# Six-axis collaborative arm for MIG welding

## Who needs it
- Machine builders who make small welding cells for job shops that can't find enough welders.
- A welder teaches the path by hand, with controls beside the torch, and works next to the arm.

## Targets
- 4,000 a year.
- Reach 1300 mm; payload 12.5 kg at the tool flange, torch and holder included.
- With only the torch: 2 m/s between seams at full reach.
- Tool flange turns at least 300° either way.
- Repeatability ±0.1 mm.
- Measures contact forces at the tool, from any direction, up to 80 N.
- If power fails at rest, the tool drops 50 mm at most, then holds.
- No single fault may let the arm run away (ISO 10218-1).
- Complete with table mounting and torch: 42 kg at most, for two people to place.
- Footprint within 240 x 380 mm, supply lead aside.
- IP54.
- A failed joint can be changed in the cell without crimping or soldering.

## Must fit
- Welding tables with Ø16 holes on a 50 mm grid.
- Machine frames with four M8 on Ø170 and two Ø8 pins 120 mm apart.
- Tools to ISO 9409-1-50-4-M6, with an eight-pin M8 socket for 24 V signals.
- The buyer's cabinet: 48 V DC, 10 A fuse, 350 W continuous, two-wire serial bus, eight-pin M23 plug.
- A 350 A machine torch: Ø44 shank with a 5 mm key, 22° neck, hose hung from above. After a change it must return to its place without new teaching.

## Our shop
We machine, weld, cut sheet, mould plastics and assemble electronics. Regular suppliers cover castings, forgings, extrusions, springs, rubber, gears, bearings and surface treatment.

**Design reasoning**

**What a level arm weighs**

Close to the worst static case is the arm stretched level with full payload. At 1.3 m, 12.5 kg asks 12.5 × 9.81 × 1.3 = 159 N m of the shoulder. With the arm's own weight I estimate 285 N m at J2 and 133 N m at J3. Most of the working day is different: torch and holder weigh about 2.3 kg. Taking off the other 10.2 kg leaves 285 − 130 = 155 N m at J2 and 133 − 69 = 64 N m at J3. So I size the continuous rating for welding and the peak for handling.

J1 lifts nothing on a level table. It swings about 36 kg m² at full stretch, by my mass estimates, so 330 N m gives 9 rad/s². At J4 the flange centre is at most 167 mm from the axis, which makes 20.5 N m of payload. J5 has 117 mm and 14 N m; J6 carries only what sits off its own axis.

**Three joint sizes, side by side**

One joint size for all six axes would be simplest to stock. But a large joint weighs about 7.4 kg and a wrist joint about 2. Three large ones at 1.2 m would add 3 × 5.4 × 9.81 × 1.2 = 191 N m to J2. I therefore use two large joints, one medium at the elbow and three small.

The links lie beside each other instead of in a fork. The forearm is 137 mm beside the upper arm; with tubes of 54 and 43 mm radius, 40 mm stays free between them, and the elbow folds 160° either way. A fork would need a second bearing and stop the fold sooner. Lengths of 612.7, 571.55 and 119.85 mm add up to 1304 mm.

A planetary gear with only one arcminute of play moves the tool by 0.38 mm at 1300 mm, so it loses. I buy strain wave sets, 100:1, sizes 32, 25 and 20, with frameless 48 V motors.

- J1 and J2: the motor gives 4.2 × 100 × 0.75 = 315 N m at the joint; the gear's life rating is 178 and the controller's peak 330 N m.
- J3: 87 N m rated, 170 peak.
- J4 to J6: 38 N m rated, 54 peak.

At 120°/s the large rotor runs at 2000 rpm. Its back-EMF crest is 0.21 × √(2/3) × 209 = 36 V, which a 48 V bridge can still drive. One crossed roller bearing per joint takes thrust and tilting in 16 mm of length at most; a spaced pair of bearings would lengthen every joint.

Each joint has an encoder on the rotor and one on the output. At J2, 19 bits resolve 0.016 mm at full reach. One controller runs the drive; a second reads the output and can cut gate drivers and brake alone.

**Holding on when the power goes**

A spring-applied face brake would not let the arm drop, but its magnet must hold off the whole clamping force, 310 N on my linings. Instead, a small sprung pin falls between the three arms of a steel star on the rotor. The pin's solenoid holds with 1.5 W. The star sits between friction linings and slips at about 4.3 N m in the large joint. That is above the 2.85 N m that 285 N m puts on the rotor, and the slip spares the gear from the blow.

The price is a short fall until an arm meets the pin. At worst the pin first lands on an arm, and the rotor turns a full 120° before the next arm is caught. That is 1.2° at each joint. With the arm level, J2 to J5 add up to 27.3 + 14.5 + 2.5 + 2.4 = 47 mm at the flange.

**Four wires through the middle**

Leading each motor's phases and encoder wires back to the cabinet would fill the first axes with cable. I put a drive board in each joint, so only two power and two bus wires pass from board to board. They run through a PTFE-lined tube in the hollow rotor and twist along its axis, which allows ±360°. Fuses of 10, 5 and 3 A step down toward the wrist, with wire to match.

**Links and couplings**

The upper tube is 108 x 5, the forearm tube 86 x 2.5. At peak torque they see 330,000 / 39,800 = 8 MPa and 170,000 / 13,300 = 13 MPa, so stiffness decides the wall. Fatigue at the butt welds, softened by heat and with a pin hole 15 mm away, is still to be worked out. Halving the upper wall would nearly double its bending. Turning such a link with its flared ends from one bar would cut most of the bar away; I weld turned ends to extruded tube, in a fixture that holds both finished couplings.

Screws along the axis can't be reached once two closed housings meet. The large and medium couplings have sixteen V teeth, one wider to set the angle, and a two-part V clamp tightened from outside. At 330 N m each tooth carries about 360 N. The wrist couplings have eight radial M3 screws and a dowel.

The housings hold a motor pot inside a shell with a side port. At 24,000 a year, gravity die casting in A356-T6 round sand cores gives that shape, with 1° of draft and 1.5 mm of stock on foot and port. The gear and bearing seats are bored in one chucking. The elbow bend is cast the same way, the base is turned and milled from billet, and the caps are moulded in PC-ABS. Under each cap a 3 mm foam gasket is squeezed to 1.9 mm; rubber bands close the joint gaps, with acetal slide rings beside them where they turn.

**From table to torch**

The table's grid and the Ø170 frame pattern don't coincide. A 10 mm aluminium plate adapts the foot to eight fitted table bolts; on a machine frame it is left out.

At the other end, the tool flange hangs on the hub of a sensor body, so the tool's load passes three short spokes; only the O-ring that seals the gap takes a little past them. An axial 80 N bends each by only 80/3 × 4 / 76 = 1.4 MPa, or 20 microstrain. That is little for foil gauges, so I use silicon ones.

The holder is a plate, an extruded column with three teach buttons, a foot, an arm and a clamp. Four M6 x 130 screws tie plate, column and foot to the flange, and pins locate every seam. The torch rests on its shoulder in the clamp, and its key sets the angle.

**Building and mending**

Each joint is built, wired and tested on the bench. The rotor goes in from the cap end, and its wave generator enters the gear last. Then come stator, rear plate, brake and board. On the table the arm grows from the base outward: couple a joint, plug in the finished harness, go on. Each coupling gets its band at once; caps and torch come last. Linings, seals and bearings can be reached without breaking a bond.

**Against the brief**

- Reach: met, 1304 mm against 1300.
- Payload: met in passing, not for holding. Level and fully loaded, with the load's centre at the flange, J2 needs 285 N m against 178 rated, and J3 133 against 87. Both are under their peaks. With the wrist tilted, though, the flange reaches out to 1351 mm; J2 then needs about 290 N m and keeps only 40 to accelerate. A question to the buyer: must the arm carry its full payload stretched level for long? If so, J2 and J3 need larger gears, and the load has to be summed again with the heavier joints.
- Speed: 120°/s is 2.7 m/s at full reach; to be tested under load. Lifting only the torch at 2 m/s takes 155 × 1.53 / 0.75 = 316 W; the motors' losses come on top, and must be summed to see whether 350 W cover both. Lifting full payload at 120°/s would take 285 × 2.09 / 0.75 = 794 W, more than the 10 A fuse passes for long, so the controller slows heavy lifts to what the cabinet's 350 W allow: 350 × 0.75 / 285 = 0.92 rad/s, or 53°/s, at most. The welder stands within this reach, so I make a scanner in the cell a condition of use: on its signal the controller slows the arm before it can strike him, which costs time whenever he is near. The speed that is slow enough is still to be found by measuring the blow. Between seams the controller has the feeder draw the wire back into the nozzle, for its point could stab him even then.
- Flange turn: met, ±360° where 300° is asked. With the torch on, its outside hose will limit this sooner.
- Repeatability, force measurement, IP54, continuous power and the torch's return: to be tested.
- Drop: missed in the worst pose. The flange falls 47 mm, but with the torch pointing level outward its tip falls (1715 + 1102 + 531) × 0.021 = 70 mm. Brake slip adds to both. J2 and J3 must get spring-applied face brakes after all, at a cost in power, weight and length that has to be worked out with their magnets and longer housings; J4 and J5 then leave (120 + 531) × 0.021 = 14 mm at worst, with the torch level but across the forearm, and their slip and what the arm sinks while the brakes close are to be tested.
- Single fault: provided for, to be assessed.
- Teaching by hand: three buttons sit beside the torch; how easily the arm follows is to be tested. ISO 10218-1 also asks for an emergency stop and an enabling device at the hand guide, though safe limits may replace the second. The holder has neither yet: the stop must be added, and the enabling device too unless those limits are proven.
- Mass: met, 37.6 of 42 kg by estimate, without the face brakes. They have 4.4 kg left; to be summed again. Larger gears may well need more than that: size 32, 110 mm wide, has no room in the elbow's 116 mm barrel, so a large joint would have to go there.
- Footprint: met, 200 x 340 mm within 240 x 380.
- Joint change: met for J2 to J6, which each bring a harness with both plugs on; to be tested for J1. The base lead gets its plug only after it is pushed up J1's tube, so its contacts must be drawn from the plug and refitted.
- Table, frame, tool, cabinet and torch interfaces: met, with Ø16 bolts on the 50 mm grid; holes for M8 on Ø170 and for Ø8 pins 120 mm apart; four M6 on Ø50 and an eight-pin M8 socket; 48 V and a two-wire bus through an eight-pin M23 plug; a Ø44 clamp with a 5 mm keyway.
- Volume: the castings, mouldings and stampings suit 4,000 arms; not costed.

**A torch that still drops too far**

The model that follows has neither the face brakes nor larger gears. The brakes hold up its release, and so do the hand guide's missing stop and enabling device and, until the blow is measured, the speed near people; the gears wait for the buyer's answer.

design.py (build123d, millimetres) builds the pieces and their assembly, and ends with product, the parts list, where each made piece names the folder of its shop programs. Part 1 of 4:

FILE: design.py
"""Six-axis collaborative welding arm, 1300 mm reach, 12.5 kg payload, on its table plate and with its torch."""

import math
from collections import defaultdict
from types import SimpleNamespace as Sizes

from build123d import *


# ---------------------------------------------------------------- axes and pose
SHOULDER_HEIGHT = 180.7
SHOULDER_OFFSET = 176
UPPER_ARM = 612.7
ELBOW_OFFSET = 137
FOREARM = 571.55
WRIST_1 = 135.15
WRIST_2 = 119.85
WRIST_3 = 116.55
HEADING = 158  # of the shoulder, from +x
UPPER_ARM_RISE = 106  # above level
FOREARM_RISE = -11
TORCH_TURN = 165

# ---------------------------------------------------------------- fits and threads
PRESS = 0.02  # interference on diameter, of ground pins in reamed holes
TIGHT = 0.05  # the same, where both faces are turned
SEAT = 0.01  # bearing seats, k5
PILOT = 0.03  # clearance of a spigot
SPIGOT_PLAY = 0.1  # of the wrist couplings, which go together by hand
CENTRED = 0.02  # clearance of the rear bearing in its plate
HATCH_PLAY = 0.05  # of a front plate, H7/g6; its O-ring centres it
SHIM_T = 0.2  # on each race of an output bearing, picked in steps of 0.02 to the measured seat: ring and retainer are screwed down solid, and pinch the race by one step at most
BOND = 0.05  # clearance of a bonded seat
LEAD_IN = 0.5
STOCK = 1.5  # left on castings for machining
CORE_DRAFT, CORE_EDGE = 1, 5  # draft of the sand cores in their boxes, and their thinnest edge
PITCH = {2.5: 0.45, 3: 0.5, 4: 0.7, 5: 0.8, 6: 1, 8: 1.25}
TAP_DRILL = {2.5: 2.05, 3: 2.5, 4: 3.3, 5: 4.2, 6: 5, 8: 6.8}
CLEARANCE = {2.5: 2.9, 3: 3.4, 4: 4.5, 5: 5.5, 6: 6.6, 8: 8.5}
CAP_HEAD = {2.5: (4.5, 2), 3: (5.5, 2.5), 4: (7, 3), 5: (8.5, 4), 6: (10, 5), 8: (13, 6)}  # diameter, key
BUTTON_HEAD = {3: (5.7, 1.65)}  # diameter, height
SMALL_KEY = {3: 2, 4: 2.5}  # of button and countersunk heads
SUNK_HEAD = 2.24  # x d

# ---------------------------------------------------------------- joint modules
# A module's z is its axis, toward the cap; its x is the side port's axis; the two meet at the origin.
SLANT = 20  # of the rim under the cap
BLEND = 5  # between barrel and port
CAP_DRAFT, CAP_CROWN = 1.5, 1.5
BEAD_BELOW, BEAD_ABOVE, BEAD_OUT = 1, 4.5, 3.2
RECESS_R, RECESS_FLOOR = 3.4, 2
GASKET_T, GASKET_GAP, GASKET_W = 3, 2, 3  # foam, squeezed by a third
BAND_T, SLIDE_RING_T = 1.7, 1.5
BAND_GRIP, BAND_SQUEEZE = 0.3, 0.6  # a free band is so much thicker and wider than its room
FLANK = 30  # of clamp grooves and coupling teeth
TEETH, WIDE_TOOTH = 16, 4  # one tooth is wider and clocks the coupling
TOOTH_RELIEF = 0.2  # between the faces of a coupling, so that its flanks bear
CLAMP_SLIT = 3
SLIDE_RING_SLIT = 0.4  # it opens like a piston ring
SPIGOT_R, SPIGOT_BORE_R, COLLAR_L = 38, 32, 8.5  # screwed wrist coupling
COLLAR_SCREWS, DOWEL_R, DOWEL_D, DOWEL_L = 8, 35, 3, 8
BALL_W, BALL_D, SEAL_W = 7, 3.5, 4  # rotor bearings and shaft seal
WAVE = Sizes(high=1.7, w=3, nested=3, bite=0.1)  # washers that preload the rotor's bearings by more than the gear's thrust and the rotor's weight
FRONT_O_RING = Sizes(cord=1.5, depth=1.2, w=2, z=3)  # round a front plate; its groove, and the height of this above the gear
BORE_SEAL = Sizes(high=1.5, w=2.5)  # in the rotor shaft's nose; its lip runs on the ground cable tube, at whatever height the rotor stands
LINER = Sizes(wall=0.5, flange=2, t=1.5, tight=0.1)  # through the whole cable tube
RIB_T, POST_R, EAR_R = 3.2, 3.75, 4  # at their tops
REAR_T, REAR_SPIGOT, REAR_LIP, HUB_WALL = 4, 2, 1.5, 3
LEAD_NOTCH_W, LEAD_NOTCH_DEPTH = 10, 6.5  # way out of the pot for the motor leads
STAR_RISE, STAR_T, STAR_ARMS, STAR_ARM_W = 2.5, 2, 3, 7  # at 3000 rpm a gap between the arms stays open for 4.6 ms at least
LINING_T, WASHER_T, WASHER_FLAT, DISC_CONE, CUP_WASHER_T = 0.8, 1, 1.2, 0.4, 2
FLAT_RUN_OUT = 0.5  # the rotor's flats end so far inside the rear bearing, so that the brake's collar seats on its inner ring
BRAKE_SHIM = Sizes(t=0.3, w=2.5)  # picked from 0.1 to 0.6 when the slip torque is measured
SPIRAL = Sizes(t=0.5, wall=1.3, groove=0.4, spigot=0.8)  # retaining ring on the rotor's end, and the spigot of the encoder hub under it
PIN = Sizes(tail=5, guided=1.5, collar=10, rise=5, t=2.5, plunger=6, top=17, stroke=2.5, play=0.08)  # of a brake, pulled in; heights from the rear plate
SOLENOID = Sizes(x=12, y=11, low=8, high=24, stand_r=7.5, foot=2.5, foot_x=(-2, 10.5), foot_y=25, screw=(7.25, 9.3), pocket=2.8)
ENCODER_T, ENCODER_GAP = 2.5, 1.4  # ring to board: 0.5 of air over the read head
POLE_PAIRS = {56: 64, 34.5: 32, 30: 32}  # on the master track of a ring so wide; its nonius track has one less
ENCODER_HUB = Sizes(wall=3.4, high=6.5, screw_z=4, flat=0.4, flat_l=5, screw=4, tip=2)
BOARD_T, LEAD_NOTCH, PORT_NOTCH = 1.6, (7, 12), (10, 18)  # the notch on the port side passes a link's plug
STANDOFF_AF, STUD_L, STANDOFF_THREAD = 5, 6, 5.5
BRIDGE_T, BRIDGE_HUB_R, BRIDGE_ARM_W, BRIDGE_HOLE = 1.5, 12, 8, 10
RATIO, EFFICIENCY = 100, 0.75  # of the gears
LINK_NETS, FUSED = ("+48V", "GND", "BUS_A", "BUS_B"), "+48V_OUT"
CABINET_FUSE, POWER_WIRE = 10, {10: "AWG18", 5: "AWG20", 3: "AWG22"}  # by the amps of the fuse; in PTFE they bear 11.7, 8.8 and 6.6 A
WIDE_GRIP, NARROW_GRIP = 3, 2.4  # bores of the grommets, which squeeze bundles of 3.5 and of 2.8 to 3
WIRE_LOOP = 22
CIRCLIP_GRIP = 0.2  # a circlip's bore is smaller than its groove, so that it grips
CAM_NOSE = 5.5  # of a rotor shaft beyond the wave generator, for its circlip and the bore's seal


def module(**sizes):
    """A module's sizes, with the heights that follow from its stack of parts."""
    s = Sizes(**sizes)
    lift = round(s.motor.torque * RATIO * EFFICIENCY)
    s.rated = min(lift, s.gear.rated)  # N m that motor and gear give without end, for the gear's whole life
    s.amps = round(min(lift, s.gear.mean) / (RATIO * EFFICIENCY * s.motor.per_amp), 1)  # the controller holds a cycle's mean torque to the gear's limit
    s.peak_amps = round(s.peak / (RATIO * EFFICIENCY * s.motor.per_amp), 1)
    s.room_r = s.r - s.wall
    s.post_r = s.room_r - 4.5
    s.board_r = s.room_r - 0.5
    s.board_seat_r = s.room_r + 0.4
    s.way_r = s.board_r - LEAD_NOTCH[0] / 2
    s.pot_r = s.motor.od / 2 + s.pot_wall
    s.ear_r = s.pot_r + 1.5
    s.pot_bore_r = s.motor.od / 2 - s.motor.rim + 0.6  # as cast
    s.cam_d = s.ball.bore - 2
    s.hub_r = s.ball.od / 2 + HUB_WALL
    s.tail_d = s.ball.bore - 1
    s.z_roller = s.ring.recess - s.foot
    s.z_retainer = s.z_roller + s.roller.w
    s.z_outer_seat = s.z_roller - SHIM_T
    s.z_inner_seat = s.z_retainer + SHIM_T
    s.z_cup = s.z_retainer + s.retainer.t + 1
    s.z_ceiling = s.z_cup - s.flange.hub_t
    s.z_gear = s.z_cup + s.gear.length
    s.z_spline = s.z_gear - s.gear.w
    s.z_shoulder = s.z_spline + s.gear.screw + 6
    s.z_floor = s.z_retainer + 5 if s.coupling else s.z_shoulder
    s.z_nose = s.z_spline - CAM_NOSE
    s.z_front = s.z_gear + SEAL_W + WAVE.high
    s.z_hub = s.z_front + BALL_W
    s.z_drum = s.z_hub + 0.8
    s.z_stack = s.z_drum + s.motor.shoulder
    s.z_bulkhead = s.z_stack - s.motor.overhang - 1
    s.z_stack_top = s.z_stack + s.motor.stack
    s.z_pot = s.z_stack_top + s.motor.overhang + 1
    s.z_deck = s.z_pot + REAR_T
    s.z_rear = s.z_deck - REAR_LIP - BALL_W
    s.z_star = s.z_deck + STAR_RISE
    s.z_washer = s.z_star + STAR_T + LINING_T
    s.z_disc = s.z_washer + WASHER_T
    s.z_shim = s.z_disc + s.disc.t + DISC_CONE
    s.z_encoder = s.z_star + s.brake_l
    s.z_spiral = s.z_encoder + SPIRAL.spigot
    s.z_board = s.z_encoder + ENCODER_T + ENCODER_GAP
    s.z_parts = s.z_board + BOARD_T
    s.z_ring = s.z_parts + ENCODER_GAP
    s.z_tail = s.z_ring + ENCODER_HUB.high
    s.z_bridge = s.z_parts + s.standoff
    s.z_cap_seat = s.z_bridge + BRIDGE_T + s.cap_standoff
    return s


LARGE = module(
    name="Large", r=75.5, foot=82, band=13, rim=56, top=96, cap_edge=10, posts=(30, 90, 150, 210, 270, 330),
    wall=4.5, pot_wall=4, ears=(30, 90, 150, 210, 270, 330), cap_wall=3, standoff=16, cap_standoff=8, peak=330, speed=120,
    coupling=Sizes(bore=53, neck=59, crest=62.5, land=2.2, pocket=1.5, tooth=1.2, w=11.6, m=5, offset=67, seat=14, screw=25),
    ring=Sizes(r=72, t=5, rim=3.5, recess=9.5, circle=67, n=18, m=4, screw=12),
    roller=Sizes(bore=80, od=120, w=16, d=6, kn=42.1, grams=(402, 298)),
    flange=Sizes(shoulder=46, hollow=30, hub_t=10.5, seal_od=106),
    retainer=Sizes(r=45, t=4, circle=35, n=16, m=4, screw=12),
    gear=Sizes(size=32, rated=178, mean=281, od=110, w=14, length=37.8, pd=81.28, hatch=86, circle=50, m=5, screw=22, boss=52, boss_t=6.8, bore=26, boss_circle=20, boss_m=8, boss_screw=18, pin=(5, 12), pin_circle=21.8, grams=(445, 178, 230)),
    motor=Sizes(od=94, stack=30, overhang=5.5, gap_d=62, bore=47, shoulder=1.5, rim=2.2, torque=4.2, per_amp=0.21, wire="AWG18", paths=2, grams=(600, 220, 185)),
    ball=Sizes(bore=30, od=42, code="ball bearing 61806-2Z, 30 x 42 x 7", seal_od=37), wave=Sizes(t=0.4, waves=4, free=2, newtons=92), shaft_bore=22, cam_flat=0.8, cam_groove=26.6,
    tube=Sizes(od=20, bore=17, bush=23), encoders=(56, 56), magnet_bore=34, key_angle=161,
    pin_r=35.5, lining_od=47, circlip_t=1.5, brake_l=8.5, disc=Sizes(od=46.5, bore=29.4, t=0.7, free=1.85, newtons=310),  # on two linings of friction 0.35 it slips at 4.3 N m
    supply_amps=7.3, fuse=10, brake_angle=120, lead_angle=240, plugs={"J1": (46, 180), "J2": (53, 0), "J3": (53, 240), "J4": (54, 120)},
    motor_loop=24, slack=Sizes(axis=66, port=41, motor=78, brake=31))
MEDIUM = module(
    name="Medium", r=58, foot=63, band=11, rim=44.5, top=79, cap_edge=8, posts=(45, 135, 225, 315),
    wall=4, pot_wall=3.5, ears=(25, 155, 205, 335), cap_wall=2.6, standoff=10, cap_standoff=8, peak=170, speed=180,
    coupling=Sizes(bore=39, neck=44, crest=47, land=1.9, pocket=1.3, tooth=1, w=9.8, m=4, offset=51, seat=10, screw=20),
    ring=Sizes(r=55, t=3, rim=3, recess=6.5, circle=50.5, n=20, m=3, screw=8),
    roller=Sizes(bore=60, od=90, w=13, d=5, kn=24.3, grams=(173, 127)),
    flange=Sizes(shoulder=35, hollow=22, hub_t=9, seal_od=80),
    retainer=Sizes(r=34, t=3, circle=26, n=16, m=3, screw=8),
    gear=Sizes(size=25, rated=87, mean=140, od=85, w=10, length=31.8, pd=63.5, hatch=67, circle=37.5, m=4, screw=16, boss=40, boss_t=5.3, bore=20, boss_circle=15, boss_m=6, boss_screw=16, pin=(4, 10), pin_circle=16.5, grams=(210, 84, 105)),
    motor=Sizes(od=85, stack=20, overhang=4, gap_d=58, bore=44, shoulder=2, rim=2, torque=2, per_amp=0.14, wire="AWG20", paths=2, grams=(300, 150, 140)),
    ball=Sizes(bore=25, od=37, code="ball bearing 61805-2Z, 25 x 37 x 7", seal_od=32), wave=Sizes(t=0.4, waves=3, free=2.4, newtons=61), shaft_bore=17, cam_flat=0.8, cam_groove=22,
    tube=Sizes(od=16, bore=13, bush=18), encoders=(56, 34.5), magnet_bore=29, key_angle=152,
    pin_r=36, lining_od=42, circlip_t=1.2, brake_l=7.3, disc=Sizes(od=39.6, bore=24.4, t=0.5, free=1.5, newtons=160),  # slips at 1.9 N m
    supply_amps=4, fuse=5, brake_angle=90, lead_angle=270, plugs={"J1": (36, 180), "J2": (36, 0), "J3": (36, 270), "J4": (40, 113)},
    motor_loop=22, slack=Sizes(axis=50, port=37, motor=70, brake=27))
SMALL = module(
    name="Small", r=45, foot=60, band=9, rim=35, top=64, cap_edge=8, posts=(60, 180, 300),
    wall=3, pot_wall=4, ears=(30, 150, 210, 330), cap_wall=2.3, standoff=12, cap_standoff=7, peak=54, speed=180, coupling=None,
    ring=Sizes(r=43.5, t=2.5, rim=0, recess=5.5, circle=40.8, n=8, m=2.5, screw=8),
    roller=Sizes(bore=60, od=76, w=8, d=3, kn=8.7, grams=(50, 40)),
    flange=Sizes(shoulder=32.5, hollow=22, hub_t=8, seal_od=71),
    retainer=Sizes(r=32.5, t=3, circle=26, n=6, m=3, screw=8),
    gear=Sizes(size=20, rated=52, mean=64, od=70, w=7.5, length=28.8, pd=50.8, hatch=55, circle=31, m=3, screw=12, boss=32, boss_t=4.3, bore=16, boss_circle=12, boss_m=5, boss_screw=14, pin=(3, 8), pin_circle=13.1, grams=(130, 56, 65)),
    motor=Sizes(od=60, stack=10, overhang=4.5, gap_d=43, bore=33, shoulder=1.5, rim=1.8, torque=0.5, per_amp=0.13, wire="AWG20", paths=1, grams=(68, 55, 45)),
    ball=Sizes(bore=20, od=32, code="ball bearing 61804-2Z, 20 x 32 x 7", seal_od=28), wave=Sizes(t=0.3, waves=3, free=2.4, newtons=38), shaft_bore=14, cam_flat=0.4, cam_groove=17,
    tube=Sizes(od=13, bore=10, bush=15), encoders=(34.5, 30), magnet_bore=22, key_angle=215,
    pin_r=25, lining_od=35, circlip_t=1.2, brake_l=6.6, disc=Sizes(od=34.6, bore=19.4, t=0.4, free=1.2, newtons=76),  # slips at 0.75 N m
    supply_amps=2.5, fuse=3, brake_angle=105, lead_angle=262, plugs={"J1": (27, 148), "J2": (24, 0), "J3": (25, 262), "J4": (29, 78)},
    motor_loop=22, slack=Sizes(axis=36, port=37, motor=65, brake=27))
SPLINE_SCREWS, CUP_SCREWS, CUP_PINS, BUSH_L = 16, 8, (22.5, 202.5), 10
DIAMOND = Sizes(land=0.3, across=0.9, neck=0.4, under=0.01)  # a diamond pin's lands and its width across the edges, x d; length of its neck; its head is f7
SHOULDER_PORT = SHOULDER_OFFSET - LARGE.foot - LARGE.band
ELBOW_PORT = ELBOW_OFFSET - MEDIUM.foot - MEDIUM.band
WRIST_PORT = WRIST_2 - SMALL.foot - SMALL.band
LONG_PORT = WRIST_1 - SMALL.foot - SMALL.band

# ---------------------------------------------------------------- plate, base, tubes, elbow
PLATE = Sizes(x=200, y=340, t=10, corner=4, grid=50, row=125, bolt=16, head=20)  # for the fitted bolts of a system 16 welding table
BASE = Sizes(r=95, skirt=20, land=4.5, blend=25, bolt_r=85, bolt_seat=16, scallop_floor=26, scallop_r=8, scallop_blend=3, scallop_angle=55, pin_r=60, pin_d=8, pin_slot=2, pin_mouth=10)
BASE_TOP = SHOULDER_HEIGHT - LARGE.foot - LARGE.band
BASE_STEPS = ((22, 87), (38, 82), (54, 77), (70, 69))  # depth and radius of the hollow's terraces
BASE_ROOF, BASE_LOBE_R, BASE_CORNER_R, BASE_BLEND, BASE_BORE_R = 76, (14, 10), 10, 4, 46
EARTH_POINTS, EARTH_RING_T = ((20, 32), (-20, 32), (18, 11), (-18, 11)), 0.8  # through the base's roof; the first takes the lead's earth core
LEAD = Sizes(d=9, height=12, notch=16, notch_h=19, gland_r=18, gland_screws=13, gland_hole=14, gland_l=15, ferrite_y=62, plug_y=230, plug_r=14)
LEAD_TIE = Sizes(w=3.6, t=1.2, head=5.5, y=80.5)  # round the lead, just inside the rim's grommet
UPPER_TUBE = Sizes(r=54, wall=5, flare=(24, 10), ends=(36, 24))
FORE_TUBE = Sizes(r=43, wall=2.5, flare=(20, 6), ends=(32, 16))
TUBE_SPIGOT, FLARE_LAND, FLARE_BLENDS = 22, 3.5, (6, 10)
LINK_PIN = Sizes(d=4, l=8, at=15)  # clocks an end in its tube, so far from the seam; it is dressed flush with the weld
CLIP = Sizes(stand=7, l=12, foot=8, depth=78, bore=3.5, wall_r=FORE_TUBE.r - FORE_TUBE.wall)
BEND_CLIP = Sizes(stand=7, l=7, foot=16, depth=1.75, bore=3, wall_r=MEDIUM.coupling.bore)
BEND_R = 60

# ---------------------------------------------------------------- tool flange, holder, torch
FLANGE_L = WRIST_3 - SMALL.foot - SMALL.band
ISO = Sizes(spigot=63, rise=6.5, recess=31.5, depth=6.2, circle=25, m=6, pin=6)  # ISO 9409-1-50-4-M6
CUP = Sizes(room_r=41.5, gap=0.5, floor=14, post_r=15, post=18, pilot_r=5, circle=10.5, screws=6, pin_r=11.5, pin_d=4, moat=(30, 9.5))
SENSOR = Sizes(r=41, waist=(35, 41), shoulder=1, web=7, window=(15.5, 23.5), spoke=10, ledge=29, spacer=1, board_r=31.5, circle=27.5, groove=(42.2, 44.8), groove_r=39.9)
SPOKES = (60, 180, 300)
TOOL_PLUGS = {"J1": (21, 232), "J2": (14, 0), "J3": (13, 90), "J4": (13, 180), "J5": (13, 270)}
TOOL_PINS = ("AI2", "AI3", "DI1", "DI0", "+24V", "DO1", "DO0", "GND")
TOOL_BOARD_SCREWS, TOOL_BOARD_HOLE = (40, 125, 205, 320), 16
GAUGE_WAYS = (4, 5, 6)  # of the gauges' plugs, so that each latches in its own socket only
P_CLIP = Sizes(bore=2.7, t=0.8, w=5, reach=6, stand=14)  # on a standoff in the last of the board's screw holes
SOCKET_Z, SOCKET_OUT = 35.65, 8
TOOL_PLUG = Sizes(knee=17, tail=16)
GAUGE = Sizes(x=7, y=5, t=1.6)  # under its cover coat
HOLDER = Sizes(w=60, corner=10, plate=8, spigot=5, pin=3, column=112, foot=10, wall=3, boss=6, web=3, buttons=(-38, -62, -86), gland=-22)  # the spigot enters the flange before the pin
HOLDER_DOWEL = Sizes(d=4, l=12, slot=1, column=24, boss=4, arm=(17.5, 5), clamp=(15.5, 5.5))  # two at each of the holder's seams
ARM = Sizes(t=20, half=22, screws=11, pad=20)
TORCH = Sizes(out=74, down=165, lean=12, d=44, body=160, neck_d=16, bend=22, hose_d=32)
TORCH_KEY = Sizes(w=5, high=1.8, way=2.3, l=16)  # clocks the torch in its clamp
CLAMP = Sizes(r=29, back=38, w=30, top=-24, l=40, lug=(16, 40), slit=2, screws=(10, 30), screw_y=34)
HOSE_WAY = ((63, 44, -12), (22, 82, 131), (-39, 109, 335))  # from the flange's face; the hose hangs from a boom and bends, here it is cut short and moves with the torch

UP = (Align.CENTER, Align.CENTER, Align.MIN)
DOWN = (Align.CENTER, Align.CENTER, Align.MAX)
OUTWARD = (Align.MIN, Align.CENTER)
ALONG_X = Rot(0, 90, 0)
FLIP = Rot(180, 0, 0)


# ================================================================ helpers
def tan(angle):
    return math.tan(math.radians(angle))


def polar(r, angle, *z):
    return (r * math.cos(math.radians(angle)), r * math.sin(math.radians(angle)), *z)


def evenly(count, start=0):
    return [start + 360 * k / count for k in range(count)]


def chamfered(profile):
    """A closed outline of (r, z) corners; a third number chamfers that corner."""
    points = []
    for k, (r, z, *cut) in enumerate(profile):
        if not cut:
            points.append((r, z))
            continue
        for other in (profile[k - 1], profile[(k + 1) % len(profile)]):
            share = cut[0] / math.dist((r, z), other[:2])
            points.append((r + (other[0] - r) * share, z + (other[1] - z) * share))
    return points


def half_section(profile, plane=Plane.XZ, blends=()):
    """The sketch of a turned shape: about z, or about x on Plane.ZX. blends: corners, each with its radius."""
    with BuildSketch(plane) as section:
        with BuildLine():
            Polyline(*chamfered(profile), close=True)
        make_face()
        for corner, radius in blends:
            fillet(section.vertices().sort_by_distance((*corner, 0))[0], radius)
    return section.sketch


def ring_profile(bore, od, low, high, edge=0):
    cut = (edge,) if edge else ()
    return [(bore / 2, low, *cut), (od / 2, low, *cut), (od / 2, high, *cut), (bore / 2, high, *cut)]


def parted_profile(bore, od, t):
    """A ring that is parted off to size, chamfered on the face that goes in first."""
    return [(bore / 2, 0), (od / 2, 0), (od / 2, t, 0.3), (bore / 2, t, 0.3)]


def turned(profile):
    with BuildPart() as piece:
        revolve(half_section(profile), Axis.Z)
    return piece.part


def hole(at, along, d, depth, **more):
    """A drilled hole; depth is that of its full diameter."""
    return dict(at=tuple(at), along=tuple(along), d=d, depth=depth, **more)


def tapped(at, along, m, engaged):
    """A tapped hole for a screw that goes in so far, or through a wall so thick."""
    thread = round(engaged + 2 * PITCH[m], 1)
    return hole(at, along, TAP_DRILL[m], round(thread + 1.7 * PITCH[m], 1), tap=m, tap_depth=thread)


def reamed(at, along, d, depth):
    return hole(at, along, round(d - 0.2, 1), depth, ream=d)


def drilled(holes):
    """What the drills, taps, reamers and countersinks take away."""
    tools = []
    for h in holes:
        r, depth = h.get("ream", h["d"]) / 2, h["depth"]
        side = [(r, 0), (r, depth)]
        if "tap" in h:
            side = [(h["tap"] / 2, 0), (h["tap"] / 2, h["tap_depth"]), (r, h["tap_depth"]), (r, depth)]
        if "countersink" in h:
            side = [(h["countersink"] / 2, 0), (side[0][0], h["countersink"] / 2 - side[0][0]), *side[1:]]
        point = 0 if h.get("flat") else h["d"] / 2 / tan(59)
        tools.append(Plane(h["at"], z_dir=h["along"]).location * turned([(0, 0), *side, (0, depth + point)]))
    return tools


def rim_plane(s, rise=0):
    return Plane((0, 0, s.rim + rise), x_dir=(1, 0, tan(SLANT)), z_dir=(-tan(SLANT), 0, 1))


def wedges(c, plane, height):
    """The V-shaped teeth or pockets of a coupling, from the plane of its face; the wide one lies along its x."""
    bars, root = [], TOOTH_RELIEF / tan(FLANK)
    for k, angle in enumerate(evenly(TEETH)):
        foot = c.pocket / tan(FLANK) + (WIDE_TOOTH / 2 if k == 0 else 0)
        tip = foot - height / tan(FLANK)
        corners = [(-foot - root, -TOOTH_RELIEF), (foot + root, -TOOTH_RELIEF), *([(tip, height), (-tip, height)] if tip > 0.01 else [(0, height)])]
        with BuildPart() as bar:
            with BuildSketch(Plane.YZ.offset(c.bore - 2)):
                Polygon(*corners, align=None)
            extrude(amount=c.crest - c.bore + 4)
            if height < c.pocket:
                revolve(half_section(ring_profile(2 * c.bore, 2 * c.crest, -1, 3)), Axis.Z, mode=Mode.INTERSECT)
        bars.append(plane.location * Rot(0, 0, angle) * bar.part)
    return bars


def v_rim(s, shoulder, way):
    """The outside of a coupling rim, from the shoulder to the face that meets the other rim."""
    c, face = s.coupling, shoulder + way * s.band / 2
    root = c.land + (c.crest - c.neck) * tan(FLANK)
    return [(c.neck, shoulder), (c.neck, face - way * root), (c.crest, face - way * c.land), (c.crest, face)]


def collar(shoulder):
    """The outside of a wrist collar, its mouth and the seat for the spigot."""
    r, mouth = SMALL.r - BAND_T, shoulder + COLLAR_L
    return [(r, shoulder), (r, mouth, 0.3), (SPIGOT_R, mouth, LEAD_IN), (SPIGOT_R, shoulder), (SPIGOT_BORE_R, shoulder)]


def collar_screw_places(frame):
    """Frame: on the seat of a wrist coupling, z toward the collar's mouth, x toward the dowel."""
    return [frame * Rot(0, 0, a) * Pos(SMALL.r - BAND_T, 0, SMALL.band / 2) * ALONG_X for a in evenly(COLLAR_SCREWS, 180 / COLLAR_SCREWS)]


def spot(frame, x=0, y=0, z=0):
    return [round(v, 4) for v in (frame * Pos(x, y, z)).position]


def way(frame, x=0, y=0, z=0):
    return [round(v, 7) for v in (frame * Pos(x, y, z)).position - frame.position]


def collar_holes(frame):
    sunk = [hole(spot(p), way(p, z=-1), CLEARANCE[3], 6, countersink=3 * SUNK_HEAD + 0.4) for p in collar_screw_places(frame)]
    return [*sunk, reamed(spot(frame, DOWEL_R), way(frame, z=-1), DOWEL_D + PILOT, DOWEL_L / 2 + 1)]


def spigot_holes(frame):
    inset = SMALL.r - BAND_T - SPIGOT_R
    threads = [tapped(spot(p, z=-inset), way(p, z=-1), 3, SPIGOT_R - SPIGOT_BORE_R) for p in collar_screw_places(frame)]
    return [*threads, reamed(spot(frame, DOWEL_R), way(frame, z=1), DOWEL_D - PRESS, DOWEL_L / 2 + 1)]


# ================================================================ housings
def port_frame(port):
    return Pos(port, 0, 0) * ALONG_X


def port_sizes(s):
    """Bore, outer radius and length of the stub on a port."""
    return (s.coupling.bore, s.coupling.crest, s.band / 2) if s.coupling else (SPIGOT_BORE_R, s.r - BAND_T, COLLAR_L)


def cast_stub(s, port):
    """A port as cast, from its drafted shoulder in to the axis."""
    _, stub_r, stub_l = port_sizes(s)
    return [(s.r + 1, port + 1), (stub_r + 1, port + 3), (stub_r + 1, port + stub_l + STOCK), (0, port + stub_l + STOCK)]


def housing_skin(s, port):
    """Barrel and side port, blended, with stock on the foot and the port."""
    with BuildPart() as skin:
        with Locations(Rot(0, 0, 180)):
            Cylinder(s.r, 4 * s.r)
        with Locations(ALONG_X):
            Cone(s.r - 1.5, s.r + 1.5 * 20 / port, port + 20, align=UP)
        fillet([e for e in skin.edges() if e.geom_type not in (GeomType.LINE, GeomType.CIRCLE)], BLEND)
        split(bisect_by=Plane.XY.offset(-s.foot - STOCK))
        stub = cast_stub(s, port)
        revolve(half_section([*stub, (0, port + 30), (s.r + 6, port + 30), (s.r + 6, stub[0][1])], Plane.ZX), Axis.X, mode=Mode.SUBTRACT)
        split(bisect_by=rim_plane(s), keep=Keep.BOTTOM)
    return skin.part


def drafted(outline, bottom, top):
    """What stands in the motor side's core. outline(grow) is its shape at the top, widened by grow all round."""
    with BuildPart() as stand:
        extrude(Pos(0, 0, bottom) * outline((top - bottom) * tan(CORE_DRAFT)), top - bottom, taper=CORE_DRAFT)
    return stand.part


def motor_pot(s):
    """The pot with its ears, uncored, and with stock on top."""
    def pot(grow):
        with BuildSketch() as outline:
            Circle(s.pot_r + grow)
        return outline.sketch

    def ear(grow):
        with BuildSketch() as outline, Locations((s.ear_r - 3, 0)):
            SlotCenterToCenter(6, 2 * (EAR_R + grow))
        return outline.sketch

    with BuildPart() as whole:
        add(drafted(pot, s.z_floor - 3, s.z_pot + 1))
        with Locations(*[Rot(0, 0, a) for a in s.ears]):
            add(drafted(ear, s.z_floor - 3, s.z_pot + 1))
    return whole.part


def pot_bore(s):
    """As cast; it is machined, and has half the draft."""
    top = s.z_pot + 2
    return turned([(0, s.z_bulkhead), (s.pot_bore_r, s.z_bulkhead), (s.pot_bore_r + (top - s.z_bulkhead) * tan(CORE_DRAFT / 2), top), (0, top)])


def housing_rib(s, angle):
    """From the pot to the wall. Where ears come close to the wall and posts to the pot, the rib fills the gap, which would leave a fin of sand."""
    width = 2 * EAR_R - 1 if s.room_r - s.ear_r < 2 * EAR_R else RIB_T

    def rib(grow):
        with BuildSketch() as outline, Locations((s.pot_r - 3 - grow, 0)):
            Rectangle(s.room_r - s.pot_r + 3 + 2 * grow, width + 2 * grow, align=OUTWARD)
        return outline.sketch
    return Rot(0, 0, angle) * drafted(rib, s.z_floor - 3, s.z_pot + 1)


def barrel_room(s):
    """The inside of the shell, which narrows from the rim down."""
    low, high = (s.room_r + (z - s.z_board - 10) * tan(CORE_DRAFT) for z in (s.z_floor, s.top))
    return Rot(0, 0, 165) * turned([(0, s.z_floor), (low, s.z_floor), (high, s.top), (0, s.top)])


def gear_core(s):
    """The gear side's own core. It narrows step by step, from its print under the foot to the bulkhead."""
    radii = [r - STOCK for r in (s.ring.r - 0.5, s.roller.od / 2, s.gear.od / 2, s.gear.hatch / 2)]
    levels = (-s.foot - 20, s.z_roller - 1.5, s.z_retainer - 1, s.z_gear - 1, s.z_bulkhead)
    side = [p for r, low, high in zip(radii, levels, levels[1:]) for p in ((r, low), (r - (high - low) * tan(CORE_DRAFT), high))]
    return turned([(0, levels[0]), *side, (0, levels[-1])])


def gear_case(s):
    r, edge = s.gear.od / 2 + 4.5, (2,) if s.coupling else ()
    return turned([(0, -s.foot), (r + (s.z_shoulder + s.foot) * tan(CORE_DRAFT), -s.foot), (r, s.z_shoulder, *edge), (0, s.z_shoulder)])


def motor_core(s):
    """It leaves its box toward the cap. The gear case and motor pot stand in it, and are ribbed to the shell."""
    with BuildPart() as core:
        add(barrel_room(s))
        add(gear_case(s), mode=Mode.SUBTRACT)
        add(motor_pot(s), mode=Mode.SUBTRACT)
        add([housing_rib(s, a) for a in sorted({*s.ears, *s.posts})], mode=Mode.SUBTRACT)
        add(pot_bore(s))
    return core.part


def port_core(s, port):
    """A round core from a split box; its plain saddle lies against the motor side's core."""
    saddle = math.sqrt((s.room_r - 1) ** 2 - (s.room_r - 3 - CORE_EDGE) ** 2)
    with BuildPart() as core:
        with Locations(ALONG_X):
            Cylinder(port_sizes(s)[0] - 1, port + 30, align=UP)
        if s.coupling:
            revolve(half_section([(0, saddle), (s.room_r - 3, saddle), (s.room_r - 1, port - s.wall - 1, 3), (0, port - s.wall - 1)], Plane.ZX), Axis.X)
            split(bisect_by=Plane.XY.offset(s.z_floor))
        add([barrel_room(s), gear_case(s)], mode=Mode.SUBTRACT)
    return core.part


def housing_posts(s):
    """They carry board, wire bridge and cap, and on the low side they rise above the rim. Their tops are milled with the rear plate's seat."""
    def post(grow):
        with BuildSketch() as outline, Locations((s.post_r, 0)):
            Circle(POST_R + grow)
            Rectangle(s.room_r - s.post_r + grow, 2 * (POST_R + grow), align=OUTWARD)
        return outline.sketch

    with BuildPart() as posts:
        if s.z_pot > s.rim - s.pot_bore_r * tan(SLANT):  # in the elbow the motor pot and its ears rise above the rim too
            add(motor_pot(s))
            add(pot_bore(s), mode=Mode.SUBTRACT)
            split(bisect_by=rim_plane(s))
        with Locations(*[Rot(0, 0, a) for a in s.posts]):
            add(drafted(post, s.z_floor - 3, s.z_board + 1))
    return posts.part


def gear_bore(s):
    """Seats of bearing ring, output bearing, circular spline and front plate, from the foot inward; all are bored in one chucking."""
    return [(s.r + 3, -s.foot), (s.ring.r, -s.foot, 0.3), (s.ring.r, s.z_outer_seat), (s.roller.od / 2, s.z_outer_seat, 0.3), (s.roller.od / 2, s.z_retainer),
            (s.gear.od / 2, s.z_retainer, LEAD_IN), (s.gear.od / 2, s.z_gear), (s.gear.hatch / 2, s.z_gear, LEAD_IN), (s.gear.hatch / 2, s.z_bulkhead + 1)]


def port_cut(s, port):
    """The turned outline of a port, from the skin in to the bore."""
    bore, _, stub_l = port_sizes(s)
    inner = [*v_rim(s, port, 1), (bore, port + stub_l)] if s.coupling else collar(port)
    return [(s.r + 3, port), *inner, (bore, port - 2), (bore - 2, port - 4)]


def port_waste(s, port, plane):
    cut = port_cut(s, port)
    return half_section([*cut, (cut[-1][0], port + 20), (cut[0][0], port + 20)], plane)


def housing_foot_holes(s):
    ring = [tapped(polar(s.ring.circle, a, s.z_outer_seat), (0, 0, 1), s.ring.m, s.ring.screw - s.ring.t) for a in evenly(s.ring.n, 180 / s.ring.n)]
    return ring + [tapped(polar(s.gear.circle, a, s.z_gear), (0, 0, 1), s.gear.m, s.gear.screw - s.gear.w) for a in evenly(SPLINE_SCREWS)]


def ear_holes(s):
    return [tapped(polar(s.ear_r, a, s.z_pot), (0, 0, -1), 3, 6) for a in s.ears]


def post_holes(s):
    return [tapped(polar(s.post_r, a, s.z_board), (0, 0, -1), 3, STUD_L - BOARD_T) for a in s.posts]


def rear_seat(s):
    """What is faced on the pot and its ears for the rear plate."""
    with BuildSketch(Plane.XY.offset(s.z_pot)) as seat:
        Circle(s.pot_r + 0.3)
        for angle in s.ears:
            with Locations(Rot(0, 0, angle) * Pos(s.ear_r - 5, 0)):
                SlotCenterToCenter(10, LEAD_NOTCH_W)
        with Locations(Rot(0, 0, s.brake_angle) * Pos(s.pot_r - 8, 0)):
            RectangleRounded(18, SOLENOID.foot_y + 5, LEAD_NOTCH_W / 2)
    return seat.sketch


def make_housing(s, port):
    stator_r, hatch_r = (s.motor.od + BOND) / 2, s.gear.hatch / 2
    with BuildPart() as housing:
        add(housing_skin(s, port))
        add(motor_core(s), mode=Mode.SUBTRACT)
        add(housing_posts(s))
        add(port_core(s, port), mode=Mode.SUBTRACT)
        bore = gear_bore(s)
        revolve(half_section([*bore, (0, bore[-1][1]), (0, -s.foot - 5), (bore[0][0], -s.foot - 5)]), Axis.Z, mode=Mode.SUBTRACT)
        revolve(half_section([(0, s.z_bulkhead - 1.5), (hatch_r - LEAD_IN, s.z_bulkhead - 1.5), (hatch_r + 1.1, s.z_bulkhead + 0.1), (hatch_r + 1.1, s.z_stack),
                              (stator_r, s.z_stack), (stator_r, s.z_pot, LEAD_IN), (stator_r + 1, s.z_pot), (stator_r + 1, s.z_pot + 2), (0, s.z_pot + 2)]), Axis.Z, mode=Mode.SUBTRACT)
        extrude(rear_seat(s), s.z_board - s.z_pot + 1, mode=Mode.SUBTRACT)
        with Locations(Pos(0, 0, s.z_board) * Rot(0, 0, 180)):
            Cylinder(s.board_seat_r, s.top, align=UP, mode=Mode.SUBTRACT)
        with BuildSketch(Plane.XY.offset(s.z_pot - LEAD_NOTCH_DEPTH)):
            with Locations(Rot(0, 0, s.lead_angle) * Pos(s.pot_r - 5, 0)):
                SlotCenterToCenter(10, LEAD_NOTCH_W)
        extrude(amount=10, mode=Mode.SUBTRACT)
        revolve(port_waste(s, port, Plane.ZX), Axis.X, mode=Mode.SUBTRACT)
        if s.coupling:
            add(wedges(s.coupling, Plane(port_frame(port + s.band / 2) * FLIP), s.coupling.pocket), mode=Mode.SUBTRACT)
        else:
            add(drilled(collar_holes(port_frame(port))), mode=Mode.SUBTRACT)
        add(drilled(housing_foot_holes(s) + ear_holes(s) + post_holes(s)), mode=Mode.SUBTRACT)
    return housing.part


def cap_dome(s, inset):
    """The crowned, drafted pot of a cap, from well below its rim; inset gives the room inside it."""
    r_top, edge_z = s.r - 0.3 - inset, s.top - CAP_CROWN - inset
    with BuildPart() as dome:
        with BuildSketch(Plane.XZ) as section:
            with BuildLine():
                Polyline((0, edge_z + CAP_CROWN), (0, 0), (r_top + edge_z * tan(CAP_DRAFT), 0), (r_top, edge_z))
                TangentArc((0, edge_z + CAP_CROWN), (r_top, edge_z), tangent=(1, 0))
            make_face()
            fillet(section.vertices().sort_by_distance((r_top, edge_z, 0))[0], s.cap_edge - inset)
        revolve(axis=Axis.Z)
    return dome.part


def screw_notch(s, angle, z, r):
    """A U round a cap screw, open to the outside."""
    with BuildSketch(Plane.XY.offset(z)) as notch:
        with Locations(Rot(0, 0, angle) * Pos(s.post_r + 6, 0)):
            SlotCenterToCenter(12, 2 * r)
    return notch.sketch


def cap_outside(s):
    with BuildPart() as bead:
        revolve(half_section([(0, 0), (s.r + BEAD_OUT + s.rim * tan(0.6), 0), (s.r + BEAD_OUT - s.rim * tan(0.6), 2 * s.rim), (0, 2 * s.rim)]), Axis.Z)
        split(bisect_by=rim_plane(s, BEAD_ABOVE), keep=Keep.BOTTOM)
        fillet(bead.faces().filter_by(GeomType.PLANE).sort_by(Axis.Z)[-1].edges(), 1.2)
    with BuildPart() as outside:
        add(cap_dome(s, 0))
        add(bead.part)
        split(bisect_by=rim_plane(s, -BEAD_BELOW))
        for angle in s.posts:
            extrude(screw_notch(s, angle, s.z_cap_seat + RECESS_FLOOR, RECESS_R), 20, taper=-4, mode=Mode.SUBTRACT)
    return outside.part


def cap_inside(s):
    with BuildPart() as mouth:
        revolve(half_section([(0, 0), (s.r + 0.6 + s.rim * tan(0.6), 0), (s.r + 0.6 - s.rim * tan(0.6), 2 * s.rim), (0, 2 * s.rim)]), Axis.Z)
        split(bisect_by=rim_plane(s, GASKET_GAP), keep=Keep.BOTTOM)
    with BuildPart() as room:
        add(cap_dome(s, s.cap_wall))
        for angle in s.posts:
            extrude(screw_notch(s, angle, s.z_cap_seat, RECESS_R + RECESS_FLOOR), 20, taper=-4, mode=Mode.SUBTRACT)
        add(mouth.part)
        with Locations(*[polar(s.post_r, a, s.z_cap_seat) for a in s.posts]):
            Cylinder(CLEARANCE[3] / 2, RECESS_FLOOR, align=UP)
    return room.part


def make_cap(s):
    with BuildPart() as cap:
        add(cap_outside(s))
        add(cap_inside(s), mode=Mode.SUBTRACT)
    return cap.part


def gasket_outline(s):
    stretch, r = 1 / math.cos(math.radians(SLANT)), s.r + 0.3
    with BuildSketch() as outline:
        Ellipse(r * stretch, r)
        Ellipse((r - GASKET_W) * stretch, r - GASKET_W, mode=Mode.SUBTRACT)
    return outline.sketch


def make_gasket(s):
    with BuildPart() as gasket:
        extrude(gasket_outline(s), GASKET_T)
    return gasket.part


def band_width(s, turning):
    return s.band + BAND_SQUEEZE - (SLIDE_RING_T if turning else 0)


def make_band(s, turning):
    return turned(ring_profile(2 * (s.r - BAND_T - BAND_GRIP), 2 * s.r, 0, band_width(s, turning)))


def slide_ring_profile(s):
    return ring_profile(2 * (s.r - BAND_T), 2 * s.r, 0, SLIDE_RING_T)


def make_slide_ring(s):
    with BuildPart() as ring:
        revolve(half_section(slide_ring_profile(s)), Axis.Z)
        with Locations((s.r, 0, 0)):
            Box(4 * BAND_T, SLIDE_RING_SLIT, SLIDE_RING_T, align=UP, mode=Mode.SUBTRACT)
    return ring.part


# ================================================================ couplings and output side
def clamp_profile(s):
    c = s.coupling
    mouth, root = c.neck + 0.5, c.crest + 0.5
    wide, narrow = (c.land + (c.crest - r) * tan(FLANK) for r in (mouth, root))
    return [(mouth, -c.w / 2), (s.r - BAND_T, -c.w / 2), (s.r - BAND_T, c.w / 2), (mouth, c.w / 2), (mouth, wide), (root, narrow), (root, -narrow), (mouth, -wide)]


def clamp_holes(s):
    """One end takes a screw's head, the other its thread, so that both halves are alike."""
    c = s.coupling
    return [hole((c.offset, CLAMP_SLIT / 2, 0), (0, 1, 0), CLEARANCE[c.m], c.seat),
            tapped((-c.offset, CLAMP_SLIT / 2, 0), (0, 1, 0), c.m, c.screw - c.seat - CLAMP_SLIT / 2)]


def clamp_pocket(s):
    """Room for the screw's head, open to the outside."""
    c = s.coupling
    with BuildSketch() as pocket:
        with Locations((c.offset + 5, 0)):
            SlotCenterToCenter(10, CAP_HEAD[c.m][0] + 0.5)
    return pocket.sketch


def make_clamp_half(s):
    with BuildPart() as half:
        revolve(half_section(clamp_profile(s)), Axis.Z, 180)
        split(bisect_by=Plane.ZX.offset(CLAMP_SLIT / 2))
        extrude(Plane.XZ.offset(-s.coupling.seat) * clamp_pocket(s), s.r, dir=(0, 1, 0), mode=Mode.SUBTRACT)
        add(drilled(clamp_holes(s)), mode=Mode.SUBTRACT)
    return half.part


def output_flange_profile(s, teeth=-TOOTH_RELIEF):
    f, seat, tube = s.flange, (s.roller.bore + SEAT) / 2, (s.tube.od + BOND) / 2
    if s.coupling:
        c, face = s.coupling, -s.foot - s.band / 2
        web_top = s.z_outer_seat - s.ring.t - 0.5
        joint = [(f.hollow, face + 4, 1), (c.bore, face + 4), (c.bore, face - teeth), (c.crest, face - teeth), *v_rim(s, -s.foot, -1)[2:0:-1], (c.neck, web_top, LEAD_IN), (f.shoulder, web_top)]
    else:
        face, r = -s.foot - s.band, SPIGOT_R - SPIGOT_PLAY / 2
        joint = [(f.hollow, face + 14), (SPIGOT_BORE_R - 4, face + 6.5), (SPIGOT_BORE_R, face + 6.5), (SPIGOT_BORE_R, face, 0.3), (r, face, LEAD_IN), (r, face + s.band), (f.shoulder, face + s.band + 2.5)]
    pilot = (s.gear.bore - PILOT) / 2
    return [(s.tube.bore / 2, s.z_ceiling, LEAD_IN), (f.hollow, s.z_ceiling), *joint, (f.shoulder, s.z_roller, 0.3), (seat, s.z_roller), (seat, s.z_inner_seat, LEAD_IN),
            ((s.gear.boss - PILOT) / 2, s.z_inner_seat), ((s.gear.boss - PILOT) / 2, s.z_cup, LEAD_IN), (pilot, s.z_cup), (pilot, s.z_cup + 3, 0.3),
            (tube, s.z_cup + 3, 0.3), (tube, s.z_ceiling + 2), (s.tube.bore / 2, s.z_ceiling + 2)]


def output_flange_holes(s):
    cup = [tapped(polar(s.gear.boss_circle, a, s.z_cup), (0, 0, -1), s.gear.boss_m, s.flange.hub_t) for a in evenly(CUP_SCREWS)]
    pins = [reamed(polar(s.gear.pin_circle, a, s.z_cup), (0, 0, -1), s.gear.pin[0] - PRESS, s.gear.pin[1] / 2 + 1) for a in CUP_PINS]
    return cup + pins + [tapped(polar(s.retainer.circle, a, s.z_inner_seat), (0, 0, -1), s.retainer.m, s.retainer.screw - s.retainer.t) for a in evenly(s.retainer.n)]


def make_output_flange(s):
    with BuildPart() as flange:
        revolve(half_section(output_flange_profile(s)), Axis.Z)
        if s.coupling:
            add(wedges(s.coupling, Plane(Pos(0, 0, -s.foot - s.band / 2) * FLIP), s.coupling.tooth))
        else:
            add(drilled(spigot_holes(Pos(0, 0, -s.foot - s.band))), mode=Mode.SUBTRACT)
        add(drilled(output_flange_holes(s)), mode=Mode.SUBTRACT)
    return flange.part


def bearing_ring_profile(s):
    """The screws' heads bear at z = 0. Outside a toothed flange there is room for a deep rim round them."""
    bore, r, t = s.flange.seal_od / 2, s.ring.r - PILOT, s.ring.t
    back = [(s.coupling.neck + 0.5, 0), (s.coupling.neck + 0.5, -s.ring.rim), (r, -s.ring.rim)] if s.ring.rim else [(r, 0)]
    return [(bore, 0), *back, (r, t, 0.3), (bore, t, 0.3)]


def bearing_ring_holes(s):
    r, angles = s.ring, evenly(s.ring.n, 180 / s.ring.n)
    through = [hole(polar(r.circle, a, -r.rim), (0, 0, 1), CLEARANCE[r.m], r.rim + r.t + 0.3) for a in angles]
    return through + [hole(polar(r.circle, a, -r.rim), (0, 0, 1), CAP_HEAD[r.m][0] + 0.5, r.rim, flat=True) for a in angles if r.rim]


def make_bearing_ring(s):
    with BuildPart() as ring:
        revolve(half_section(bearing_ring_profile(s)), Axis.Z)
        add(drilled(bearing_ring_holes(s)), mode=Mode.SUBTRACT)
    return ring.part


def retainer_profile(s):
    return parted_profile(s.gear.boss, 2 * s.retainer.r, s.retainer.t)


def retainer_holes(s):
    r = s.retainer
    return [hole(polar(r.circle, a, r.t), (0, 0, -1), CLEARANCE[r.m], r.t + 0.3, countersink=SUNK_HEAD * r.m) for a in evenly(r.n)]


def make_retainer(s):
    with BuildPart() as retainer:
        revolve(half_section(retainer_profile(s)), Axis.Z)
        add(drilled(retainer_holes(s)), mode=Mode.SUBTRACT)
    return retainer.part

def cup_washer_outline(s):
    with BuildSketch() as outline:
        Circle(s.gear.boss / 2 + 2)
        Circle(s.tube.od / 2 + 0.2, mode=Mode.SUBTRACT)
        with PolarLocations(s.gear.boss_circle, CUP_SCREWS):
            Circle(CLEARANCE[s.gear.boss_m] / 2, mode=Mode.SUBTRACT)
    return outline.sketch


def make_cup_washer(s):
    with BuildPart() as washer:
        extrude(cup_washer_outline(s), CUP_WASHER_T)
    return washer.part


def cable_tube_profile(s, stock=0):
    bore, r, low = s.tube.bore / 2, s.tube.od / 2 + stock, s.z_ceiling + 2
    return [(bore, low, 0.3), (r, low, 0.4 + stock), (r, s.z_tail, LEAD_IN + stock), (bore, s.z_tail, 0.3)]


def make_cable_tube(s):
    with BuildPart() as tube:
        revolve(half_section(cable_tube_profile(s)), Axis.Z)
        with Locations((s.tube.od / 2 - ENCODER_HUB.flat, 0, s.z_tail)):  # the output encoder's set screw bears on this flat, wherever the ring is slid to
            Box(2, s.tube.od, ENCODER_HUB.flat_l, align=(Align.MIN, Align.CENTER, Align.MAX), mode=Mode.SUBTRACT)
    return tube.part


# ================================================================ rotor, brake and rear end
def front_plate_profile(s):
    """It closes the hatch through which the wave generator goes in, and holds seal and front bearing. The wave washers press it onto the circular spline; without this it slides out on the gear side."""
    r, floor = (s.gear.hatch - HATCH_PLAY) / 2, s.z_gear + SEAL_W
    return [(s.ball.seal_od / 2, s.z_gear, LEAD_IN), (r, s.z_gear, 0.3), (r, s.z_bulkhead, LEAD_IN), (s.hub_r, s.z_bulkhead), (s.hub_r, s.z_hub, 0.3),
            (s.ball.od / 2, s.z_hub, LEAD_IN), (s.ball.od / 2, floor), (s.ball.seal_od / 2, floor)]


def front_groove(s):
    """Diameter and ends of the O-ring's groove."""
    low = s.z_gear + FRONT_O_RING.z
    return s.gear.hatch - 2 * FRONT_O_RING.depth, (low, low + FRONT_O_RING.w)


def make_front_plate(s):
    groove, ends = front_groove(s)
    with BuildPart() as plate:
        revolve(half_section(front_plate_profile(s)), Axis.Z)
        revolve(half_section(ring_profile(groove, s.gear.od, *ends)), Axis.Z, mode=Mode.SUBTRACT)
    return plate.part


def rotor_shaft_profile(s, stock=0):
    """Stock is left on the cam's seat and the journals, which are ground."""
    journal, abutment, drum = (s.ball.bore + SEAT) / 2 + stock, s.ball.bore / 2 + 1.75, (s.motor.bore - BOND) / 2
    cam, tail, end, seal = (s.cam_d + SEAT) / 2 + stock, (s.tail_d - PILOT) / 2, s.z_encoder + ENCODER_T, s.tube.od / 2 + BORE_SEAL.high
    return [(s.shaft_bore / 2, s.z_nose + BORE_SEAL.w), (seal, s.z_nose + BORE_SEAL.w), (seal, s.z_nose, 0.2), (cam, s.z_nose, 0.3 + stock), (cam, s.z_gear - 1),
            (journal, s.z_gear - 1, 0.2 + stock), (journal, s.z_hub), (abutment, s.z_hub), (abutment, s.z_drum), (drum + 1.5, s.z_drum), (drum + 1.5, s.z_stack), (drum, s.z_stack),
            (drum, s.z_stack_top, LEAD_IN), (abutment, s.z_stack_top), (abutment, s.z_rear), (journal, s.z_rear), (journal, s.z_disc, 0.2 + stock), (tail, s.z_disc), (tail, end, 0.3),
            (s.tube.bush / 2, end, 0.3), (s.tube.bush / 2, end - BUSH_L), (s.shaft_bore / 2, end - BUSH_L)]


def washer_flats(s):
    """Half the width across the two flats that drive the brake's collar, its thrust washer and the encoder hub, and where they end."""
    return s.ball.bore / 2 - WASHER_FLAT, s.z_rear + BALL_W - FLAT_RUN_OUT


def circlip_grooves(s):
    """Diameter and ends: in front of the wave generator, and behind the encoder hub."""
    return (s.cam_groove, (s.z_spline - s.circlip_t - 0.1, s.z_spline)), (s.tail_d - 2 * SPIRAL.groove, (s.z_spiral, s.z_spiral + SPIRAL.t + 0.1))


def make_rotor_shaft(s):
    with BuildPart() as shaft:
        revolve(half_section(rotor_shaft_profile(s)), Axis.Z)
        for groove, ends in circlip_grooves(s):
            revolve(half_section(ring_profile(groove, s.ball.od, *ends)), Axis.Z, mode=Mode.SUBTRACT)
        with Locations((s.cam_d / 2 - s.cam_flat, 0, s.z_gear - 1)):
            Box(5, s.cam_d, 2 * s.gear.w, align=(Align.MIN, Align.CENTER, Align.MAX), mode=Mode.SUBTRACT)
        half, end = washer_flats(s)
        with Locations((0, 0, end)), PolarLocations(half, 2):
            Box(5, s.ball.bore, s.z_board - end, align=(Align.MIN, Align.CENTER, Align.MIN), mode=Mode.SUBTRACT)
    return shaft.part


def rear_plate_gate(s):
    """The flat pad on the rim at which the runner is trimmed."""
    return Rot(0, 0, 0 if 270 in s.ears else 270) * Pos(s.pot_r - 3, 0, 0)


def rear_plate_outline(s):
    with BuildSketch() as outline:
        Circle(s.pot_r - 1)
        for angle in s.ears:
            with Locations(Rot(0, 0, angle) * Pos(s.ear_r - 5, 0)):
                SlotCenterToCenter(10, 2 * EAR_R)
        with Locations(Rot(0, 0, s.brake_angle) * Pos(s.pin_r + SOLENOID.foot_x[1] - 6, 0)):
            RectangleRounded(14, SOLENOID.foot_y + 2, 4)
        with Locations(rear_plate_gate(s)):
            Rectangle(4.4, 11)
    return outline.sketch


def rear_plate_casting(s):
    """Die cast, parted at the underside of the plate; the hub and the spigot carry stock."""
    hub, spigot = s.z_rear - s.z_pot, s.motor.od / 2
    with BuildPart() as casting:
        extrude(rear_plate_outline(s), REAR_T, taper=3)
        revolve(half_section([(0, hub), (s.hub_r - 0.4, hub), (s.hub_r, 0), (0, 0)]), Axis.Z)
        revolve(half_section([(spigot - 1.1, -REAR_SPIGOT), (spigot + 0.3, -REAR_SPIGOT), (spigot + 0.5, 0), (spigot - 1.3, 0)]), Axis.Z)
        revolve(half_section([(0, hub), (s.ball.od / 2 - 0.3, hub), (s.ball.od / 2 - 0.8, hub + BALL_W - 0.4), (s.ball.od / 2 - 2.3, hub + BALL_W - 0.4),
                              (s.ball.od / 2 - 2.6, REAR_T), (0, REAR_T)]), Axis.Z, mode=Mode.SUBTRACT)
    return casting.part


def rear_plate_bore(s):
    hub = s.z_rear - s.z_pot
    floor, r = hub + BALL_W, (s.ball.od + CENTRED) / 2
    return [(s.hub_r, hub), (r, hub, LEAD_IN), (r, floor), (s.ball.od / 2 - 2, floor), (s.ball.od / 2 - 2, REAR_T + 1)]


def rear_plate_spigot(s):
    r = s.motor.od / 2
    return [(r - 1, -REAR_SPIGOT), (r, -REAR_SPIGOT, 0.3), (r, 0), (r + 1.5, 0)]


def solenoid_screw_spots(s, z):
    return [spot(Rot(0, 0, s.brake_angle), s.pin_r + SOLENOID.screw[0], side * SOLENOID.screw[1], z) for side in (1, -1)]


def rear_plate_holes(s):
    ears = [hole(polar(s.ear_r, a, REAR_T), (0, 0, -1), CLEARANCE[3], REAR_T + 0.3) for a in s.ears]
    guide = reamed(polar(s.pin_r, s.brake_angle, REAR_T), (0, 0, -1), PIN.tail, REAR_T + 1.5)
    return [*ears, *(tapped(p, (0, 0, -1), 3, REAR_T + REAR_SPIGOT) for p in solenoid_screw_spots(s, REAR_T)), guide]


def make_rear_plate(s):
    bore, spigot = rear_plate_bore(s), rear_plate_spigot(s)
    with BuildPart() as plate:
        add(rear_plate_casting(s))
        revolve(half_section([*bore, (0, bore[-1][1]), (0, bore[0][1] - 1), (bore[0][0], bore[0][1] - 1)]), Axis.Z, mode=Mode.SUBTRACT)
        revolve(half_section([*spigot, (spigot[-1][0], -REAR_SPIGOT - 1), (spigot[0][0], -REAR_SPIGOT - 1)]), Axis.Z, mode=Mode.SUBTRACT)
        add(drilled(rear_plate_holes(s)), mode=Mode.SUBTRACT)
    return plate.part


def flatted_bore(s):
    """Collar and thrust washer slide onto the rotor shaft by hand, and its two flats drive them."""
    with BuildSketch() as bore:
        Circle(s.ball.bore / 2 + 0.05)
        Rectangle(2 * washer_flats(s)[0] + 0.1, s.lining_od, mode=Mode.INTERSECT)
    return bore.sketch


def brake_collar_profile(s):
    """The disc spring holds it on the rear bearing's inner ring. Its bore is broached."""
    bore, neck, r, face = washer_flats(s)[0] - 0.3, s.ball.bore / 2 + 1.75, s.lining_od / 2, STAR_RISE - LINING_T
    mouth = s.ball.bore / 2 + LEAD_IN
    return [(bore, -REAR_LIP, mouth - bore), (neck, -REAR_LIP), (neck, 0.4), (r, 0.4), (r, face), (bore, face)]


def make_brake_collar(s):
    with BuildPart() as ring:
        revolve(half_section(brake_collar_profile(s)), Axis.Z)
        extrude(flatted_bore(s), STAR_RISE, both=True, mode=Mode.SUBTRACT)
    return ring.part


def brake_star_outline(s):
    with BuildSketch() as outline:
        Circle(s.lining_od / 2 + 0.5)
        with PolarLocations(0, STAR_ARMS):
            Rectangle(s.pin_r - PIN.tail / 2 - 0.5, STAR_ARM_W, align=OUTWARD)
        fillet(outline.vertices(), 1.2)
        Circle(s.ball.bore / 2 + 0.15, mode=Mode.SUBTRACT)
    return outline.sketch


def make_brake_star(s):
    with BuildPart() as star:
        extrude(brake_star_outline(s), STAR_T)
    return star.part


def thrust_washer_outline(s):
    with BuildSketch() as outline:
        Circle(s.lining_od / 2)
        add(flatted_bore(s), mode=Mode.SUBTRACT)
    return outline.sketch


def make_thrust_washer(s):
    with BuildPart() as washer:
        extrude(thrust_washer_outline(s), WASHER_T)
    return washer.part


def encoder_hub_profile(s):
    """It backs the brake's disc spring and carries the motor's magnet ring; the two lift off as one. Its bore is broached."""
    bore, r, spigot, low = washer_flats(s)[0] - 0.3, s.magnet_bore / 2 + 5, (s.magnet_bore - BOND) / 2, s.z_shim + BRAKE_SHIM.t
    return [(bore, low), (r, low), (r, s.z_encoder, 0.3), (spigot, s.z_encoder), (spigot, s.z_spiral, 0.2), (bore, s.z_spiral)]


def encoder_hub_bore(s):
    with BuildSketch() as bore:
        Circle(s.tail_d / 2)
        Rectangle(2 * washer_flats(s)[0] + BOND, s.lining_od, mode=Mode.INTERSECT)
    return bore.sketch


def make_encoder_hub(s):
    with BuildPart() as hub:
        revolve(half_section(encoder_hub_profile(s)), Axis.Z)
        extrude(encoder_hub_bore(s), s.z_board, dir=(0, 0, 1), mode=Mode.SUBTRACT)
    return hub.part


def drive_board_outline(s):
    with BuildSketch() as outline:
        Circle(s.board_r)
        Circle(s.tube.od / 2 + 1, mode=Mode.SUBTRACT)
        for angle, (depth, width) in ((0, PORT_NOTCH), (s.lead_angle, LEAD_NOTCH)):  # ways for the wires
            with Locations(Rot(0, 0, angle) * Pos(s.board_r, 0)):
                RectangleRounded(2 * depth, width, 2, mode=Mode.SUBTRACT)
        with Locations(Rot(0, 0, s.brake_angle) * Pos(s.pin_r, 0)):
            RectangleRounded(SOLENOID.x + 2, SOLENOID.y + 2, 1.5, mode=Mode.SUBTRACT)
    return outline.sketch


def make_drive_board(s):
    with BuildPart() as board:
        extrude(drive_board_outline(s), BOARD_T)
        with Locations(*[polar(s.post_r, a, BOARD_T) for a in s.posts]):
            Hole(1.6)
    return board.part


def wire_bridge_outline(s):
    with BuildSketch() as outline:
        Circle(BRIDGE_HUB_R)
        for angle in s.posts:
            with Locations(Rot(0, 0, angle) * Pos(s.post_r / 2, 0)):
                SlotCenterToCenter(s.post_r, BRIDGE_ARM_W)
        fillet([v for v in outline.vertices() if abs(math.hypot(v.X, v.Y) - BRIDGE_HUB_R) < 0.01 and abs(v.Y) > 0.01], 2)
        Circle(BRIDGE_HOLE / 2, mode=Mode.SUBTRACT)
        with Locations(*[polar(s.post_r, a) for a in s.posts]):
            Circle(CLEARANCE[3] / 2, mode=Mode.SUBTRACT)
    return outline.sketch


def make_wire_bridge(s):
    with BuildPart() as bridge:
        extrude(wire_bridge_outline(s), BRIDGE_T)
    return bridge.part


# ================================================================ bought parts of the modules
def roller_race(s):
    """Radius of the rollers' circle, and half the diagonal of their square track."""
    return (s.roller.bore + s.roller.od) / 4, s.roller.d / math.sqrt(2)


def make_roller_outer_ring(s):
    (mid, half), w, r = roller_race(s), s.roller.w, s.roller.od / 2
    return turned([(mid + 0.5, 0), (r, 0, LEAD_IN), (r, w, LEAD_IN), (mid + 0.5, w), (mid + 0.5, w / 2 + half - 0.45), (mid + half + 0.05, w / 2), (mid + 0.5, w / 2 - half + 0.45)])


def make_roller_inner_ring(s):  # the rollers are drawn as one ring
    (mid, half), w, r = roller_race(s), s.roller.w, s.roller.bore / 2
    return turned([(r, 0, LEAD_IN), (mid - 0.5, 0), (mid - 0.5, w / 2 - half), (mid, w / 2 - half), (mid + half, w / 2), (mid, w / 2 + half), (mid - 0.5, w / 2 + half), (mid - 0.5, w), (r, w, LEAD_IN)])


def ball_row(s, play=0):
    """The balls and their cage, drawn as one ring"""
    with BuildSketch(Plane.XZ) as row:
        with Locations(((s.ball.bore + s.ball.od) / 4, BALL_W / 2)):
            Circle(BALL_D / 2 + play)
    return row.sketch
